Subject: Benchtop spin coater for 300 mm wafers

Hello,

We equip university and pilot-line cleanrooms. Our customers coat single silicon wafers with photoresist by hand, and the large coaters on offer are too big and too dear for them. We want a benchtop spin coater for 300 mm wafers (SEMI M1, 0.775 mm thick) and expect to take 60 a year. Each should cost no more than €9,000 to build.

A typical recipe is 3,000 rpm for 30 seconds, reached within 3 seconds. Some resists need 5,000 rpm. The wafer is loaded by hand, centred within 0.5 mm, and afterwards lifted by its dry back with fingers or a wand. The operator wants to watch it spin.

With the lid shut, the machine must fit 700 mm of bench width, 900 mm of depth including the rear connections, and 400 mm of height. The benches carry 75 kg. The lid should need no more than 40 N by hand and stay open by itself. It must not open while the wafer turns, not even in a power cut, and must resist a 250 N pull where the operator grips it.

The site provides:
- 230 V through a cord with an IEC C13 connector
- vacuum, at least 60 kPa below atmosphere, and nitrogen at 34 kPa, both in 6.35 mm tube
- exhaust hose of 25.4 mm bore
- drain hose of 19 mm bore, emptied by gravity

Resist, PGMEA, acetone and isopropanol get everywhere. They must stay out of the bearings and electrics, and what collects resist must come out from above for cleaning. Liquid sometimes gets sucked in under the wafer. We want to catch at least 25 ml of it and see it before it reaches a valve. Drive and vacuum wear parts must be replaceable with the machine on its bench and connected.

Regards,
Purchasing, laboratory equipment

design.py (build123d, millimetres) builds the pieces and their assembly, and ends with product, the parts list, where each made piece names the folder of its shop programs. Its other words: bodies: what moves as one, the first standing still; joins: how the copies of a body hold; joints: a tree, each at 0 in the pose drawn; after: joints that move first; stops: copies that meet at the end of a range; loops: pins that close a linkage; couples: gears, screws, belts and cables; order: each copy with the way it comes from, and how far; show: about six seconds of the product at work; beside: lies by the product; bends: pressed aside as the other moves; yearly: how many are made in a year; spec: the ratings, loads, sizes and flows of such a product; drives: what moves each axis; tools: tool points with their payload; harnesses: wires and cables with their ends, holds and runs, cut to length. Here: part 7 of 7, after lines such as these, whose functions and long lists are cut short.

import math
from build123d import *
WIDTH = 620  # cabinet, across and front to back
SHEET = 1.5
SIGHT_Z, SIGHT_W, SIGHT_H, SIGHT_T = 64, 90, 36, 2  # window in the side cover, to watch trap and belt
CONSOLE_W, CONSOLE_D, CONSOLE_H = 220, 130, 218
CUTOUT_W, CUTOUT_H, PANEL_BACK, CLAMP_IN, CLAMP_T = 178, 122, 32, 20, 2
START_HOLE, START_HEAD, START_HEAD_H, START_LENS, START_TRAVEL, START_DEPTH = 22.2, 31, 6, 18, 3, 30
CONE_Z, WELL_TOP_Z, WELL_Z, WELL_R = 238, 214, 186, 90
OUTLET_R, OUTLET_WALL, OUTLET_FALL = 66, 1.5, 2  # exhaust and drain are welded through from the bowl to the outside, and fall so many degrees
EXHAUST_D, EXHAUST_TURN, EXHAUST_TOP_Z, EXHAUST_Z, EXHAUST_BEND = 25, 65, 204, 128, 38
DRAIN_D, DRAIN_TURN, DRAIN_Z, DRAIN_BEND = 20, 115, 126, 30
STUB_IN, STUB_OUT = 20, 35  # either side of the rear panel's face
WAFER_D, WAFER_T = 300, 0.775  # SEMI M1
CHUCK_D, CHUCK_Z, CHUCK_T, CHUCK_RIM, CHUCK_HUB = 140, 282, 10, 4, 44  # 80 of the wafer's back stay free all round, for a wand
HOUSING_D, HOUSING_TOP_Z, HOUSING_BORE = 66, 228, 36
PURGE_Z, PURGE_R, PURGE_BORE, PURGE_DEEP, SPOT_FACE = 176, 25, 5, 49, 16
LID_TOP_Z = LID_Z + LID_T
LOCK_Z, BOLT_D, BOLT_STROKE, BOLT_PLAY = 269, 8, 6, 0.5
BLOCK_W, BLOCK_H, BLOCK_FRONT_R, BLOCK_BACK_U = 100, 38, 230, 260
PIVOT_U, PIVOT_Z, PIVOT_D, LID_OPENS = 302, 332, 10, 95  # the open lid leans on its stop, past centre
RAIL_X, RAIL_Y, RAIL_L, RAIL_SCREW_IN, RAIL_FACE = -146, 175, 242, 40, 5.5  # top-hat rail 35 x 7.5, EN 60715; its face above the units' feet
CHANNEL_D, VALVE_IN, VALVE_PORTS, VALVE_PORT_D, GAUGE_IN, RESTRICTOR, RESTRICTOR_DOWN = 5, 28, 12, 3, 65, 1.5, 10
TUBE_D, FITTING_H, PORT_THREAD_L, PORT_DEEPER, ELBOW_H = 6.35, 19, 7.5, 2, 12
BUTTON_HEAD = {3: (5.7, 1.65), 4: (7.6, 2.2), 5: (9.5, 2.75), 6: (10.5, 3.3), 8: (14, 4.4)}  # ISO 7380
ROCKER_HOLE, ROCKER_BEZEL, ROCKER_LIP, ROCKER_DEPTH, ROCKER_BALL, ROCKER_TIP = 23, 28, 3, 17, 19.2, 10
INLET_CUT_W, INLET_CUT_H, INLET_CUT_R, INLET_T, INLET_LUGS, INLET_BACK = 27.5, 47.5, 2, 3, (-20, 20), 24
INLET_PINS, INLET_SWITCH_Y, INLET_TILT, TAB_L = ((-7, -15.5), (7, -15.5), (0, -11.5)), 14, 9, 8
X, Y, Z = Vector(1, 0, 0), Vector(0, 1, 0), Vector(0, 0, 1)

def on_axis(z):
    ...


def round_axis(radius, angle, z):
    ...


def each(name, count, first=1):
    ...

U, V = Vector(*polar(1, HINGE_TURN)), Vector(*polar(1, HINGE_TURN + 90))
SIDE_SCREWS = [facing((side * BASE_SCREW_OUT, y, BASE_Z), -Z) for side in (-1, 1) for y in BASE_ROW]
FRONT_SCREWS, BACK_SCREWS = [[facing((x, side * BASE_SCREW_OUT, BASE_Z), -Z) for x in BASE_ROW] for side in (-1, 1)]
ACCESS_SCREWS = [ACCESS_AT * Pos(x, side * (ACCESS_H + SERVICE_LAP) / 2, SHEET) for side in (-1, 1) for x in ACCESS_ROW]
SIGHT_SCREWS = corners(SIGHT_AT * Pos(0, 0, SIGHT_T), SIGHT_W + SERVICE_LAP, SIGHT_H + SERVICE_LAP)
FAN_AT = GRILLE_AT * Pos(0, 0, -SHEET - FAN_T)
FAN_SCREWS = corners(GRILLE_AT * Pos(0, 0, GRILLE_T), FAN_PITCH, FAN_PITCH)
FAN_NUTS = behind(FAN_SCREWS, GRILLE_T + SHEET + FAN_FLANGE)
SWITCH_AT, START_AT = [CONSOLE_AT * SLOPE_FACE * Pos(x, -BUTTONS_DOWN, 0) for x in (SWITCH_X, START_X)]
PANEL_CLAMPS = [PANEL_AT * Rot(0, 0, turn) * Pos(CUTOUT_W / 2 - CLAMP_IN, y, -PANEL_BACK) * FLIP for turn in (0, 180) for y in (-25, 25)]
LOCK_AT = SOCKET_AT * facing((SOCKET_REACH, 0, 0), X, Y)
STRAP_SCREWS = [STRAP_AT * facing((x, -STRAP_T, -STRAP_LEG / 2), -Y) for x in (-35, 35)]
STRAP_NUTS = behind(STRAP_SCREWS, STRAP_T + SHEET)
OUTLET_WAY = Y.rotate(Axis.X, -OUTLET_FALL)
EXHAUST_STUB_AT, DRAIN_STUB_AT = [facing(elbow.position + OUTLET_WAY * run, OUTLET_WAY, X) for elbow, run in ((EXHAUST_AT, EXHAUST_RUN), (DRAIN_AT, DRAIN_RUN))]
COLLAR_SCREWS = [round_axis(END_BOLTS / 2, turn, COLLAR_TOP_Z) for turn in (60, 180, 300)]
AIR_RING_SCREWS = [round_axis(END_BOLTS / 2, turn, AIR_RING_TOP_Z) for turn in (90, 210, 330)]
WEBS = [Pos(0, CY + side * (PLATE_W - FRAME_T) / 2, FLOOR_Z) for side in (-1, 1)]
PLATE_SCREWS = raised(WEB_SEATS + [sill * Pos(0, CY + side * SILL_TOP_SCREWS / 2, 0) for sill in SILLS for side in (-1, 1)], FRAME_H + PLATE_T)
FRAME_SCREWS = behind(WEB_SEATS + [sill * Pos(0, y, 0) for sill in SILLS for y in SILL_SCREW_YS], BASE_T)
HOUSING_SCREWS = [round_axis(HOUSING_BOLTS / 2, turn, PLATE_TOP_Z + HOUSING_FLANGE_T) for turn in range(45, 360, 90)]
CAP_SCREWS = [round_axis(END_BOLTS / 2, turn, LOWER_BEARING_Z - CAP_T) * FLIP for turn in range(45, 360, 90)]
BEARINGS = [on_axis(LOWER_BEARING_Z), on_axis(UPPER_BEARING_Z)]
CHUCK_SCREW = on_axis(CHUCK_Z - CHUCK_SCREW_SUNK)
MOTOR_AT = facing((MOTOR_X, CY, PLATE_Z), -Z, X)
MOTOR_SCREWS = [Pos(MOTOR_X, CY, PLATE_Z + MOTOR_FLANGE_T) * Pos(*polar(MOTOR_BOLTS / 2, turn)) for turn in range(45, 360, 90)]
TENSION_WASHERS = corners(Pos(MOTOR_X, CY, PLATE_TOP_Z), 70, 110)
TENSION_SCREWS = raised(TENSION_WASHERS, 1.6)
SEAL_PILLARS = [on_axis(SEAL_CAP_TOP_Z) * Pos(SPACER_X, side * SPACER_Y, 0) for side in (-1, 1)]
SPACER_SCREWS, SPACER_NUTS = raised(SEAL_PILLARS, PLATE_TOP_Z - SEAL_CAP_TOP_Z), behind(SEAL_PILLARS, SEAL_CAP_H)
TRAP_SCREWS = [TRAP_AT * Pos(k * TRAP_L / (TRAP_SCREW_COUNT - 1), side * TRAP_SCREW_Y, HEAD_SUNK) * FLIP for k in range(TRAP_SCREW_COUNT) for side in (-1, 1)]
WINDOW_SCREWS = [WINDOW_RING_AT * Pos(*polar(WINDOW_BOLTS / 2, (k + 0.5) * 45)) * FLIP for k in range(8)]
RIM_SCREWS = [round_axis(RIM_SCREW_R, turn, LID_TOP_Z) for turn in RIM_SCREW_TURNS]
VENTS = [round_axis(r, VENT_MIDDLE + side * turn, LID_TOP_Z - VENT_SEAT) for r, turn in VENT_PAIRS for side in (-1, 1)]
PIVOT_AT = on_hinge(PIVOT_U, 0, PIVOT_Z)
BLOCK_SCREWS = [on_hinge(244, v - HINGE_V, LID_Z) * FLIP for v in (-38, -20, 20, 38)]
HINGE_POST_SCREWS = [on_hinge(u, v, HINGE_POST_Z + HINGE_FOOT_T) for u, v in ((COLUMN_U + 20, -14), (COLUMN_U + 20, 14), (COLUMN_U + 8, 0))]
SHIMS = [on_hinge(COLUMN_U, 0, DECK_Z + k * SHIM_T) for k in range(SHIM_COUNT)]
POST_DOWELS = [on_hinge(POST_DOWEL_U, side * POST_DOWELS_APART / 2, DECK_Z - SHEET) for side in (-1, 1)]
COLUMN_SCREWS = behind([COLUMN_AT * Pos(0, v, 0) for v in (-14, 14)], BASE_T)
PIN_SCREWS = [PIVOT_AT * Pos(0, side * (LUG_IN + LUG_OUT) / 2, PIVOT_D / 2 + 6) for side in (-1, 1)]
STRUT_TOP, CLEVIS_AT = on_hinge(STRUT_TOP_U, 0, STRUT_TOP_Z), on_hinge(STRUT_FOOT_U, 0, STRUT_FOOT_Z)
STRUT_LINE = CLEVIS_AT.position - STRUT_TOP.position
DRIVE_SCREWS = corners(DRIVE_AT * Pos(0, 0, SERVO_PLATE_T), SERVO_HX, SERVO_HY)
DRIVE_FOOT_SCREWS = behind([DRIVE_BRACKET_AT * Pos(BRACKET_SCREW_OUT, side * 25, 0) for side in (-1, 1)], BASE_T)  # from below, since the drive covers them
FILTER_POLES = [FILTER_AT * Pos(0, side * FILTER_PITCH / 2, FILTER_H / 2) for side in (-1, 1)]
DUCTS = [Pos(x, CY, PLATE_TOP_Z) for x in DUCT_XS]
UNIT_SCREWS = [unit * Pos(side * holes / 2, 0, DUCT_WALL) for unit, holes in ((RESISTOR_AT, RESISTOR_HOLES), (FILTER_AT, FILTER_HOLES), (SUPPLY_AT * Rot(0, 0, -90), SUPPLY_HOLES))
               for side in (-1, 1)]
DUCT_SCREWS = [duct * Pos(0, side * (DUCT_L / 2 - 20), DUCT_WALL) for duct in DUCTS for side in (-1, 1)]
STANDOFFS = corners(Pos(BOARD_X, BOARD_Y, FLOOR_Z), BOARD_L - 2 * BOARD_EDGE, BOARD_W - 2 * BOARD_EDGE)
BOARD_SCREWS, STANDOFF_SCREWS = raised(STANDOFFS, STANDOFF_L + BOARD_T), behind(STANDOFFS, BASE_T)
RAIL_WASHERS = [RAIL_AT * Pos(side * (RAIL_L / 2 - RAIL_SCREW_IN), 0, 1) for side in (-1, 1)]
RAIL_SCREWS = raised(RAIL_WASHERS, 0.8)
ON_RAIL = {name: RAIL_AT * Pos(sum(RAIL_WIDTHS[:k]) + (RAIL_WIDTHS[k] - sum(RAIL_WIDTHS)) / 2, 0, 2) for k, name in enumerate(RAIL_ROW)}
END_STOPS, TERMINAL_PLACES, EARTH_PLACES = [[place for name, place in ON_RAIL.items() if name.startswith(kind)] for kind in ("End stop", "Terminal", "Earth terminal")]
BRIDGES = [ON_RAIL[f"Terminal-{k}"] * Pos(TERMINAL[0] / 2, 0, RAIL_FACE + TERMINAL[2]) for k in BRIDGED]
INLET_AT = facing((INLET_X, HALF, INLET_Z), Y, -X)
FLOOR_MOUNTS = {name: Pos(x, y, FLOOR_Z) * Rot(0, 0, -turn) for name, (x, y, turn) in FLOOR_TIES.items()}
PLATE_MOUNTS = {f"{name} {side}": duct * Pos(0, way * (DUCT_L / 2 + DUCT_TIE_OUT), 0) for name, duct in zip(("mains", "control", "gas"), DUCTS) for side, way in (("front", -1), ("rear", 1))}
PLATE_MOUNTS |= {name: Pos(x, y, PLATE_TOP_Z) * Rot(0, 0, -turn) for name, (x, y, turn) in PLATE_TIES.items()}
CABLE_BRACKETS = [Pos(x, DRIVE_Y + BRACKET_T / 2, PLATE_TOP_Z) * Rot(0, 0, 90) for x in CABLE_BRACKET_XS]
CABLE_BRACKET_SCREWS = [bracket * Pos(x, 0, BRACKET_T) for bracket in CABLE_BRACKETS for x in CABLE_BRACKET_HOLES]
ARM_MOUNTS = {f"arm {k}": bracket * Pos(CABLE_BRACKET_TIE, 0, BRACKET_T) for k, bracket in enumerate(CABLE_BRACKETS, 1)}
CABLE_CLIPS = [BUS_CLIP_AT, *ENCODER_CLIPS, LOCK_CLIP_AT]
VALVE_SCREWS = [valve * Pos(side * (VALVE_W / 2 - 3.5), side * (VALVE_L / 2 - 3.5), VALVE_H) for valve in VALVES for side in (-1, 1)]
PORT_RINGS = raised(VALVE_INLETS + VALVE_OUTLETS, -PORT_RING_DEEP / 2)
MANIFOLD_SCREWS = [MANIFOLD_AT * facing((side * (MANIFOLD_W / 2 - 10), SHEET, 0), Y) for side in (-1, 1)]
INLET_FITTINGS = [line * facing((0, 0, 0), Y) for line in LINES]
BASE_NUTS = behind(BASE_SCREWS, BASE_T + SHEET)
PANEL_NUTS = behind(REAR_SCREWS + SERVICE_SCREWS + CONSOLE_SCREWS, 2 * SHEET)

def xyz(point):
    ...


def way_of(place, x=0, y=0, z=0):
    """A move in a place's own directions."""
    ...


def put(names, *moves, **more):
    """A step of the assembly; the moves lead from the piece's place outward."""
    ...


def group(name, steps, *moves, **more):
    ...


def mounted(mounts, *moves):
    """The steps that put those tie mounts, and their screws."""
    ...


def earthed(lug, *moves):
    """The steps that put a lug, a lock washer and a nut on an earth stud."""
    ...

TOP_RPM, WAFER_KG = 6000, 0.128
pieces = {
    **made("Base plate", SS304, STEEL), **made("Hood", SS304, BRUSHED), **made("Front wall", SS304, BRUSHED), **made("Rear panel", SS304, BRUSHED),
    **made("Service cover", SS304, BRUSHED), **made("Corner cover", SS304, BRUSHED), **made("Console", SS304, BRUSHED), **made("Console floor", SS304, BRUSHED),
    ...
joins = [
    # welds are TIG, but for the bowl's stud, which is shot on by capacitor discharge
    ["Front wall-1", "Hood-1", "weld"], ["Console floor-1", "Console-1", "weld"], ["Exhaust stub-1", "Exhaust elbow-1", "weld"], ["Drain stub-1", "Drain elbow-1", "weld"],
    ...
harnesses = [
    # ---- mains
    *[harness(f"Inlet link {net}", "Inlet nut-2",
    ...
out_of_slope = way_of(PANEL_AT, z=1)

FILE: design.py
panel_nuts, base_nuts, panel_screws = each("Panel nut", PANEL_NUTS), each("Base nut", BASE_NUTS), each("Panel screw", PANEL_NUTS)
order = [
    put("Base plate-1"), put(["Earth stud-1", "Panel earth stud-3"], -Z * 30),
    *[step for k in range(1, 5) for step in group(f"foot {k}", [put([f"Foot-{k}", f"Foot stud-{k}"]), put(f"Foot nut-{k}", Z * 30)], -Z * 40)],
    put(each("Drive web", WEBS) + ["Sill-1", "Arched sill-1"], Z * 80), put(each("Frame screw", FRAME_SCREWS), -Z * 40),
    *group("column", [put("Column-1"), put("Strut clevis-1", -U * 40), put(each("Clevis screw", 2), -U * 60)], Z * 80),
    put(each("Post screw", COLUMN_SCREWS), -Z * 40),
    # electrics on the base
    *mounted(FLOOR_MOUNTS, Z * 300), put("Drive bracket-1", Z * 300), put(each("Bracket screw", DRIVE_FOOT_SCREWS), -Z * 30),
    put(["Servo heat sink-1", "Servo drive-1"], X * 10, Z * 300), put(each("Servo screw", DRIVE_SCREWS), X * 200, Z * 300),  # a long driver reaches them while the power supply is out
    put("Tie pad-2", Y * 30, Z * 100), put(["Brake resistor-1", "Resistor thermostat-1"], Z * 300), put(["Rail-1", "Power supply-1", *each("Standoff", STANDOFFS)], Z * 300),
    put(["Mains filter-1", "Filter insert-1", *each("Filter terminal", FILTER_POLES)], Z * 300),
    put(each("Standoff screw", STANDOFFS), -Z * 30),
    put(each("Rail washer", RAIL_WASHERS), Z * 300), put(each("Unit screw", UNIT_SCREWS) + each("Rail screw", RAIL_SCREWS), Z * 300),
    put("Controller board-1", Z * 300), put(each("Small screw", BOARD_SCREWS), Z * 300),
    *[put(name, X * (RAIL_X + RAIL_L / 2 + 30 - place.position.X), Z * 300) for name, place in ON_RAIL.items()],  # they snap on from above, and so come off singly
    put(each("End stop screw", END_STOPS) + each("Terminal bridge", BRIDGES), Z * 300),
    *earthed(1, Z * 300), *earthed(2, Z * 300), *earthed(6, Z * 300), *[put(name, -Y * 80) for name in ("Earth lug-9", "Earth washer-9", "Bond screw-2")],
    # spindle cartridge and drive; all their screws are set with medium threadlocker
    *group("drive", [
        put("Drive plate-1"), put(each("Seal pillar", SEAL_PILLARS), -Z * 60),
        *group("cartridge", [
            put("Spindle housing-1"), put("Wave spring-1", Z * 40),
            *group("shaft", [put("Spindle-1"), put("Drive pin-1", -X * 20), put("Drive pin-2", X * 20), put("Nose O-ring-1", in_place="opened"),  # stretched over the nose
                             put(["Bearing inner ring-2", "Bearing outer ring-2"], -Z * 200), put("Bearing spacer-1", -Z * 200)], Z * 200),
            put(["Bearing inner ring-1", "Bearing outer ring-1"], -Z * 80), put("Lock nut-1", -Z * 70), put("Bearing cap-1", -Z * 70), put(each("Cap screw", CAP_SCREWS), -Z * 70),
            put("Fitting-5", X * 40)], Z * 100),
        put(each("Housing screw", HOUSING_SCREWS), Z * 200), put("Key-1", X * 20, -Z * 60),
        put("Motor plate-1", -Z * 60), put(each("Tension washer", TENSION_WASHERS), Z * 200), put(each("Tension screw", TENSION_SCREWS), Z * 200),
        put(["Motor case-1", "Motor shaft-1"], Z * 200), put(each("Motor screw", MOTOR_SCREWS), Z * 200),
        put(["Spindle pulley-1", "Motor pulley-1"], -Z * 60),
        put(["Set screw-1", "Set screw-3"], X * 40, Y * 140), put(["Set screw-2", "Set screw-4"], -Y * 140)], Z * 300),
    put(each("Plate screw", PLATE_SCREWS), Z * 250),
    put(each("Duct", DUCTS), Z * 200), put(each("Unit screw", DUCT_SCREWS, len(UNIT_SCREWS) + 1), Z * 200),
    *mounted(PLATE_MOUNTS, Z * 200), put(each("Cable bracket", CABLE_BRACKETS), Z * 200), put(each("Cable bracket screw", CABLE_BRACKET_SCREWS), Z * 200), *mounted(ARM_MOUNTS, Z * 200),
    # the looms are laid on the open chassis, with their clips slipped on; then the clips are screwed and the ducts shut
    put(each("Cable clip", CABLE_CLIPS), Y * 20, Z * 200), put(["Braid clip-1", "Large cable clip-1"], -Y * 120),
    put(each("Clip screw", CABLE_CLIPS), Y * 20, Z * 200), put(each("Clip screw", 2, len(CABLE_CLIPS) + 1), -Y * 120),
    put(each("Duct cover", DUCTS), Z * 200),  # the covers snap on
    # cabinet with console
    *group("cabinet", [
        *group("welded hood", [
            put("Hood-1"), put(panel_nuts[:4], -Y * 20, -Z * 310), put(panel_nuts[4:6], -Y * 20, X * 40, -Z * 240), put(panel_nuts[6:8], -Y * 20, -X * 40, -Z * 240),
            put(base_nuts[:3], Z * 10, X * 40, -Z * 40), put(base_nuts[3:6], Z * 10, -X * 40, -Z * 40), put("Deck nut-1", -Z * 300),
            put(each("Side cover nut", ACCESS_SCREWS), -X * 40, -Z * 260), put("Panel earth stud-1", -Z * 30), put("Panel earth stud-4", -Z * 300),
            *group("front", [put("Front wall-1"), put(base_nuts[6:9], Z * 10, Y * 40), put(each("Strap nut", STRAP_NUTS), Y * 40)], -Y * 40)]),
        put("Tie pad-1", Y * 40, -X * 40, -Z * 140), *earthed(3, Z * 15, X * 40, -Z * 50),
        *group("console", [
            put("Console-1"), put(panel_nuts[14:16], -Y * 6, X * 30, Y * 40), put(panel_nuts[16:], -Y * 6, -X * 30, Y * 40), put("Console floor-1", -Z * 20),
            put(["Touch panel-1", "Screen-1"], out_of_slope * 120),
            *[put(f"{name}-{k}", way_of(clamp, z=PANEL_BACK), way_of(clamp, x=-30), Y * 150) for name in ("Panel clamp", "Clamp screw") for k, clamp in enumerate(PANEL_CLAMPS, 1)],
            put(["Drive switch-1", "Drive switch rocker-1"], out_of_slope * 80), put(["Start switch-1", "Start button-1"], out_of_slope * 80),
            put("Start switch nut-1", out_of_slope * -70)], -Y * 40),
        put(panel_screws[14:], Y * 50, -X * 30, -Z * 220)], Z * 320),
    put(each("Base screw", SIDE_SCREWS + FRONT_SCREWS), -Z * 30),
    # bowl, chuck and wafer
    *group("bowl", [put("Bowl-1"), put("Stand tube-1", -Z * 60), put("Bowl earth stud-1", -Z * 90),
                    *[step for line in ("Exhaust", "Drain") for step in group(f"{line} line", [put(f"{line} elbow-1"), put(f"{line} stub-1", OUTLET_WAY * 40)], -Z * 40)],
                    put(["Strut upstand-1", "Sensor thimble-1"], Z * 40), put("Lock socket-1", -Z * 150), put(["Lid gasket-1", "Lock gasket-1", "Slot wiper-1"], Z * 40), *earthed(5, -Z * 90),
                    put(["Lid lock-1", "Lock bolt-1"], X * 25, -Y * 60),  # on thread sealant
                    *group("sensor", [put("Lid sensor-1"), put("Sensor nut-1", Z * 50)], -Z * 200)], Z * 135, -Y * 110, Z * 120),  # its two tubes go in first, under the deck
    put("Bowl strap-1", (Z - Y) * 40), put(each("Strap screw", STRAP_SCREWS), -Y * 40),
    put("Exhaust cowl-1", Z * 120), put("Stand seal-1", Z * 120), put("Shaft collar-1", Z * 120), put(each("Collar screw", COLLAR_SCREWS), Z * 120),
    put("Air ring-1", Z * 100), put(each("Air ring screw", AIR_RING_SCREWS), Z * 120), put("Splash ring-1", Z * 100),
    put("Chuck-1", Z * 80), put("Chuck screw-1", Z * 80), put("Wafer-1", Z * 60),
    # rear panel with its connections; it slides over the two hose tails
    *group("rear panel", [
        put("Rear panel-1"), put(panel_nuts[8:14], -Y * 40), put(base_nuts[9:], Z * 10, -Y * 40),
        put("Panel earth stud-2", -Z * 30), *earthed(4, Z * 15, -Y * 40),
        put(["Fan frame-1", "Fan rotor-1"], -Y * 40), put("Fan guard-1", Y * 40), put(each("Fan screw", FAN_SCREWS), Y * 50),
        *[put(name, -Y * 9, way_of(FAN_AT, x=side * 15), -Y * 40) for name, side in zip(each("Fan nut", FAN_NUTS), (-1, -1, 1, 1))],
        put("Filter mat-1", Y * 40), put("Filter retainer-1", Y * 40),
        put(["Mains inlet-1", "Mains rocker-1"], Y * 80), put(each("Inlet screw", 2), Y * 50), put(each("Inlet nut", 2), -Y * 50),
        *group("manifold", [put("Manifold-1"), put(each("Valve O-ring", PORT_RINGS), Z * 20), put(["Vacuum valve-1", "Purge valve-1", "Vacuum transmitter-1", "Purge transmitter-1"], Z * 30),
                            put(each("Valve screw", VALVE_SCREWS), Z * 70), put(each("Fitting", 2), Y * 30), put(each("Fitting", 2, 3), -Y * 30), *mounted(["manifold"], -Y * 30)], -Y * 60),
        put(each("Manifold screw", MANIFOLD_SCREWS), Y * 60)], Y * 240),
    put(panel_screws[:8], Y * 60), put(each("Base screw", BACK_SCREWS, 10), -Z * 30), put(["Exhaust grommet-1", "Drain grommet-1"], OUTLET_WAY * 50),
    # belt, seal and trap go in by the side opening, as they do in service
    put("Belt-1", in_place="wound"),  # it is endless, and is slipped over the flanges with the motor slid in
    put("Jack screw-1", X * 80),
    *group("drawer", [put("Seal cap-1"), put(each("Spacer nut", SPACER_NUTS), -Z * 20), put(["Vacuum seal-1", "Trap fitting-1"], Z * 20), put("Trap gasket-1", -Z * 20),
                      put("Trap bowl-1", -Z * 20), put(each("Trap screw", TRAP_SCREWS), -Z * 30)], -Z * 10.4, X * 28.5, Z * 11, X * 340),
    *[put(name, Z * 90, X * 4, Y * (135 - place.position.Y), X * 280) for name, place in zip(each("Spacer screw", SPACER_SCREWS), SPACER_SCREWS)],  # behind the motor, clear of its cables
    # hinge and lid; their screws in metal are set with medium threadlocker
    put(each("Hinge dowel", POST_DOWELS), Z * 40),  # the column's foot is screwed tight only when they are in
    *[put(name, Z * 40) for name in each("Hinge shim", SHIMS)], *earthed(7, Z * 40),
    *group("hinge post", [put("Hinge post-1"), put("Hinge bush-1", -V * 40), put("Hinge bush-2", V * 40),
                          *[put([f"Lid buffer-{k}", f"Lid buffer stud-{k}"], U * 60) for k in (1, 2)]], Z * 40), put(each("Hinge post screw", HINGE_POST_SCREWS), Z * 70),
    *group("lid", [
        put("Lid-1"), put(each("Vent bush", VENTS) + ["Port bush-1", "Arm dowel-1", "Nozzle cover-1", "Magnet keeper-1", "Hinge block-1"], Z * 40),
        put("Sensor magnet-1", Z * 40), put("Sensor plate-1", Z * 40),
        put(["Port plug-1", "Cover washer-1", "Sensor plate screw-1", "Small plate screw-1"], Z * 70), put("Cover screw-1", Z * 70),
        *group("handle", [put("Handle arm-1"), put("Grip-1", -Z * 30), put("Grip screw-1", Z * 60)], Z * 130), put(["Arm screw-1", *each("Block screw", BLOCK_SCREWS)], -Z * 110),
        put("Window gasket-1", -Z * 90), put("Window-1", -Z * 90), put("Window gasket-2", -Z * 90), put("Window ring-1", -Z * 90), put(each("Window screw", WINDOW_SCREWS), -Z * 90),
        put("Lid skirt-1", -Z * 90), put("Lock pin-1", -Z * 90), put(["Front rim screw-1", *each("Rim screw", RIM_SCREWS)], Z * 80),
        put(["Gas spring tube-1", "Gas spring rod-1"], -Z * 110), put("Top strut pin-1", V * 80, Z * 50), put("Strut clip-1", Z * 60)], -STRUT_LINE.normalized() * 300,
        aside={"Lock bolt-1": xyz(X * BOLT_STROKE)}),
    put("Hinge pin-1", -V * 40, Z * 50), put("Hinge pin-2", V * 40, Z * 50), put(each("Pin screw", PIN_SCREWS), Z * 40),
    put("Earth lug-8", V * 20, Z * 50), put("Earth washer-8", V * 20, Z * 50), put("Bond screw-1", V * 20, Z * 50),
    # the spring's foot is pinned with the lid open, while a spring clamp holds the spring 4 short
    put("Foot strut pin-1", -V * 40, Z * 30, X * 150), put("Strut clip-2", Z * 25, -U * 35, X * 220),
    *group("side cover", [put("Side cover-1"), put(each("Trap window nut", SIGHT_SCREWS), -X * 20)], X * 60), put(each("Side cover screw", ACCESS_SCREWS), X * 60),
    put("Corner cover-1", Z * 1, X * 120), put("Corner screw-1", Z * 80), put("Service cover-1", Y * 60), put(panel_screws[8:14], Y * 60),
    put("Trap window-1", X * 60), put(each("Trap window screw", SIGHT_SCREWS), X * 60), put("Centring gauge-1", Y * 100),
]

product = {
    "name": "Benchtop wafer spin coater",
    "yearly": 60,
    "pieces": pieces,
    "bodies": {
        "frame": ["Base plate-1"],
        "spindle": ["Spindle-1", "Chuck-1", "Chuck screw-1", "Wafer-1", "Nose O-ring-1", *each("Drive pin", 2), *each("Bearing inner ring", 2), "Bearing spacer-1", "Lock nut-1",
                    "Key-1", "Spindle pulley-1", *each("Set screw", 2)],
        "rotor": ["Motor shaft-1", "Motor pulley-1", *each("Set screw", 2, 3)],
        "lid": ["Lid-1", "Lid skirt-1", *each("Rim screw", RIM_SCREWS), "Front rim screw-1", "Window-1", *each("Window gasket", 2), "Window ring-1", *each("Window screw", WINDOW_SCREWS),
                *each("Vent bush", VENTS), "Port bush-1", "Port plug-1", "Nozzle cover-1", "Cover washer-1", "Cover screw-1", "Sensor plate-1", "Sensor magnet-1", "Sensor plate screw-1",
                "Small plate screw-1", "Handle arm-1", "Arm screw-1", "Arm dowel-1", "Grip-1", "Grip screw-1", "Hinge block-1", *each("Block screw", BLOCK_SCREWS),
                *each("Hinge pin", 2), *each("Pin screw", PIN_SCREWS), "Top strut pin-1", "Strut clip-1", "Magnet keeper-1", "Lock pin-1", "Earth lug-8", "Earth washer-8", "Bond screw-1"],
        "lock bolt": ["Lock bolt-1"],
        "strut rod": ["Gas spring rod-1"], "strut tube": ["Gas spring tube-1"],
        "drive switch": ["Drive switch rocker-1"], "start button": ["Start button-1"], "mains switch": ["Mains rocker-1"], "fan": ["Fan rotor-1"],
    },
    "joins": joins,

    "joints": [
        {"name": "spin", "type": "hinge", "on": "frame", "moves": "spindle", "at": xyz(BEARINGS[1]), "axis": xyz(Z)},
        {"name": "motor", "type": "hinge", "on": "frame", "moves": "rotor", "at": xyz(MOTOR_AT), "axis": xyz(Z)},
        {"name": "lid", "type": "hinge", "on": "frame", "moves": "lid", "at": xyz(PIVOT_AT), "axis": list(V), "range": [0, LID_OPENS], "after": {"lock": BOLT_STROKE}},
        {"name": "lock", "type": "slide", "on": "frame", "moves": "lock bolt", "at": xyz(LOCK_AT), "axis": xyz(X), "range": [0, BOLT_STROKE]},
        {"name": "strut swing", "type": "hinge", "on": "frame", "moves": "strut rod", "at": xyz(CLEVIS_AT), "axis": list(V)},
        {"name": "strut stroke", "type": "slide", "on": "strut rod", "moves": "strut tube", "at": xyz(STRUT_TOP), "axis": list(-STRUT_LINE.normalized())},
        {"name": "drive switch", "type": "hinge", "on": "frame", "moves": "drive switch", "at": xyz(SWITCH_AT), "axis": xyz(-X), "range": [0, 2 * ROCKER_TIP]},
        {"name": "start", "type": "slide", "on": "frame", "moves": "start button", "at": xyz(START_AT), "axis": list(-out_of_slope), "range": [0, START_TRAVEL]},
        {"name": "mains switch", "type": "hinge", "on": "frame", "moves": "mains switch", "at": xyz(INLET_AT * Pos(0, INLET_SWITCH_Y, INLET_T - 1)), "axis": xyz(Z), "range": [0, 2 * INLET_TILT]},
        {"name": "fan", "type": "hinge", "on": "frame", "moves": "fan", "at": xyz(FAN_AT), "axis": xyz(Y)},
    ],
    "stops": [{"joint": "lid", "at": 0, "between": ["Lid skirt-1", "Lid gasket-1"]}, {"joint": "lid", "at": LID_OPENS, "between": ["Hinge block-1", "Lid buffer-1"]}],
    "loops": [{"between": ["strut tube", "lid"], "at": xyz(STRUT_TOP), "axis": list(V)}],
    "bends": [["Slot wiper-1", "Gas spring tube-1"]],
    "beside": ["Centring gauge-1"],
    "couples": [{"follows": "motor", "drive": "spin", "between": ["Motor pulley-1", "Spindle pulley-1"], "belt": "Belt-1"}],
    # the motor's torque holds to 3000 rpm and falls to half at the top speed
    "drives": [{"joint": "spin", "by": ["Motor case-1", "Motor shaft-1"], "rated": 2.39, "peak": 7.2, "speed": 6 * TOP_RPM, "brake": False},
               {"joint": "lock", "by": ["Lid lock-1", "Lock bolt-1"], "rated": 8, "peak": 15, "speed": 100, "brake": False}],
    "tools": [{"on": "Chuck-1", "at": xyz(on_axis(CHUCK_Z)), "payload_kg": WAFER_KG}],
    "harnesses": harnesses,
    "order": order,
    "show": [
        {"move": {"drive switch": 2 * ROCKER_TIP, "lock": BOLT_STROKE, "fan": 360}, "seconds": 0.3},
        {"move": {"lid": LID_OPENS, "fan": 1800}, "seconds": 1.3}, {"move": {"fan": 2880}, "seconds": 0.7},  # resist is dispensed on the standing wafer
        {"move": {"lid": 0, "fan": 4320}, "seconds": 1.2}, {"move": {"start": START_TRAVEL, "fan": 4500}, "seconds": 0.2}, {"move": {"start": 0, "lock": 0, "fan": 4680}, "seconds": 0.2},
        {"move": {"spin": 2520, "fan": 6840}, "seconds": 2},
    ],
    "spec": {
        "size": [WIDTH + SHEET + SIGHT_T + BUTTON_HEAD[4][1], WIDTH + CONSOLE_D + STUB_OUT, LID_TOP_Z + BLOCK_H],
        "grams": 65000,
        "wafer": WAFER_D, "rpm": TOP_RPM, "volts": 230, "watts": 900, "range_c": [18, 30],
        "mates": [["Chuck-1", "wafer chuck 300", xyz(on_axis(CHUCK_Z)), xyz(Z)], ["Exhaust stub-1", "hose barb 25.4"], ["Drain stub-1", "hose barb 19"], ["Port bush-1", "M10"]],
        "wetted": ["Bowl-1", "Stand tube-1", "Exhaust elbow-1", "Drain elbow-1", "Exhaust stub-1", "Drain stub-1", "Lock socket-1", "Lock pin-1", "Splash ring-1", "Air ring-1",
                   "Exhaust cowl-1", "Shaft collar-1", "Chuck-1", "Window-1", "Lid gasket-1", "Lid-1", "Lid skirt-1", "Window ring-1", "Window gasket-2", "Nose O-ring-1",
                   "Lock gasket-1", "Seal cap-1", "Trap bowl-1", "Trap gasket-1", "Stand seal-1", "Strut upstand-1", "Sensor thimble-1", "Slot wiper-1"],
        "meets": ["photoresist", "PGMEA", "isopropanol"],
        "flows": [
            {"of": "vacuum", "bar": 0.85, "in": xyz(CHUCK_SCREW * Pos(0, 0, 5)), "out": xyz(INLET_FITTINGS[0] * Pos(0, 0, FITTING_H - 2)), "bore": 2.5},
            {"of": "nitrogen", "bar": 0.34, "in": xyz(INLET_FITTINGS[1] * Pos(0, 0, FITTING_H - 2)), "out": xyz(round_axis(PURGE_R, 0, HOUSING_TOP_Z - 2)), "bore": RESTRICTOR},
            {"of": "air", "in": xyz(round_axis(OUTLET_R, EXHAUST_TURN, EXHAUST_TOP_Z - 2)), "out": xyz(EXHAUST_STUB_AT * Pos(0, 0, STUB_OUT - 2)), "bore": 20},
            {"of": "solvent", "in": xyz(round_axis(OUTLET_R, DRAIN_TURN, WELL_Z - 2)), "out": xyz(DRAIN_STUB_AT * Pos(0, 0, STUB_OUT - 2)), "bore": 14},
        ],
    },
}
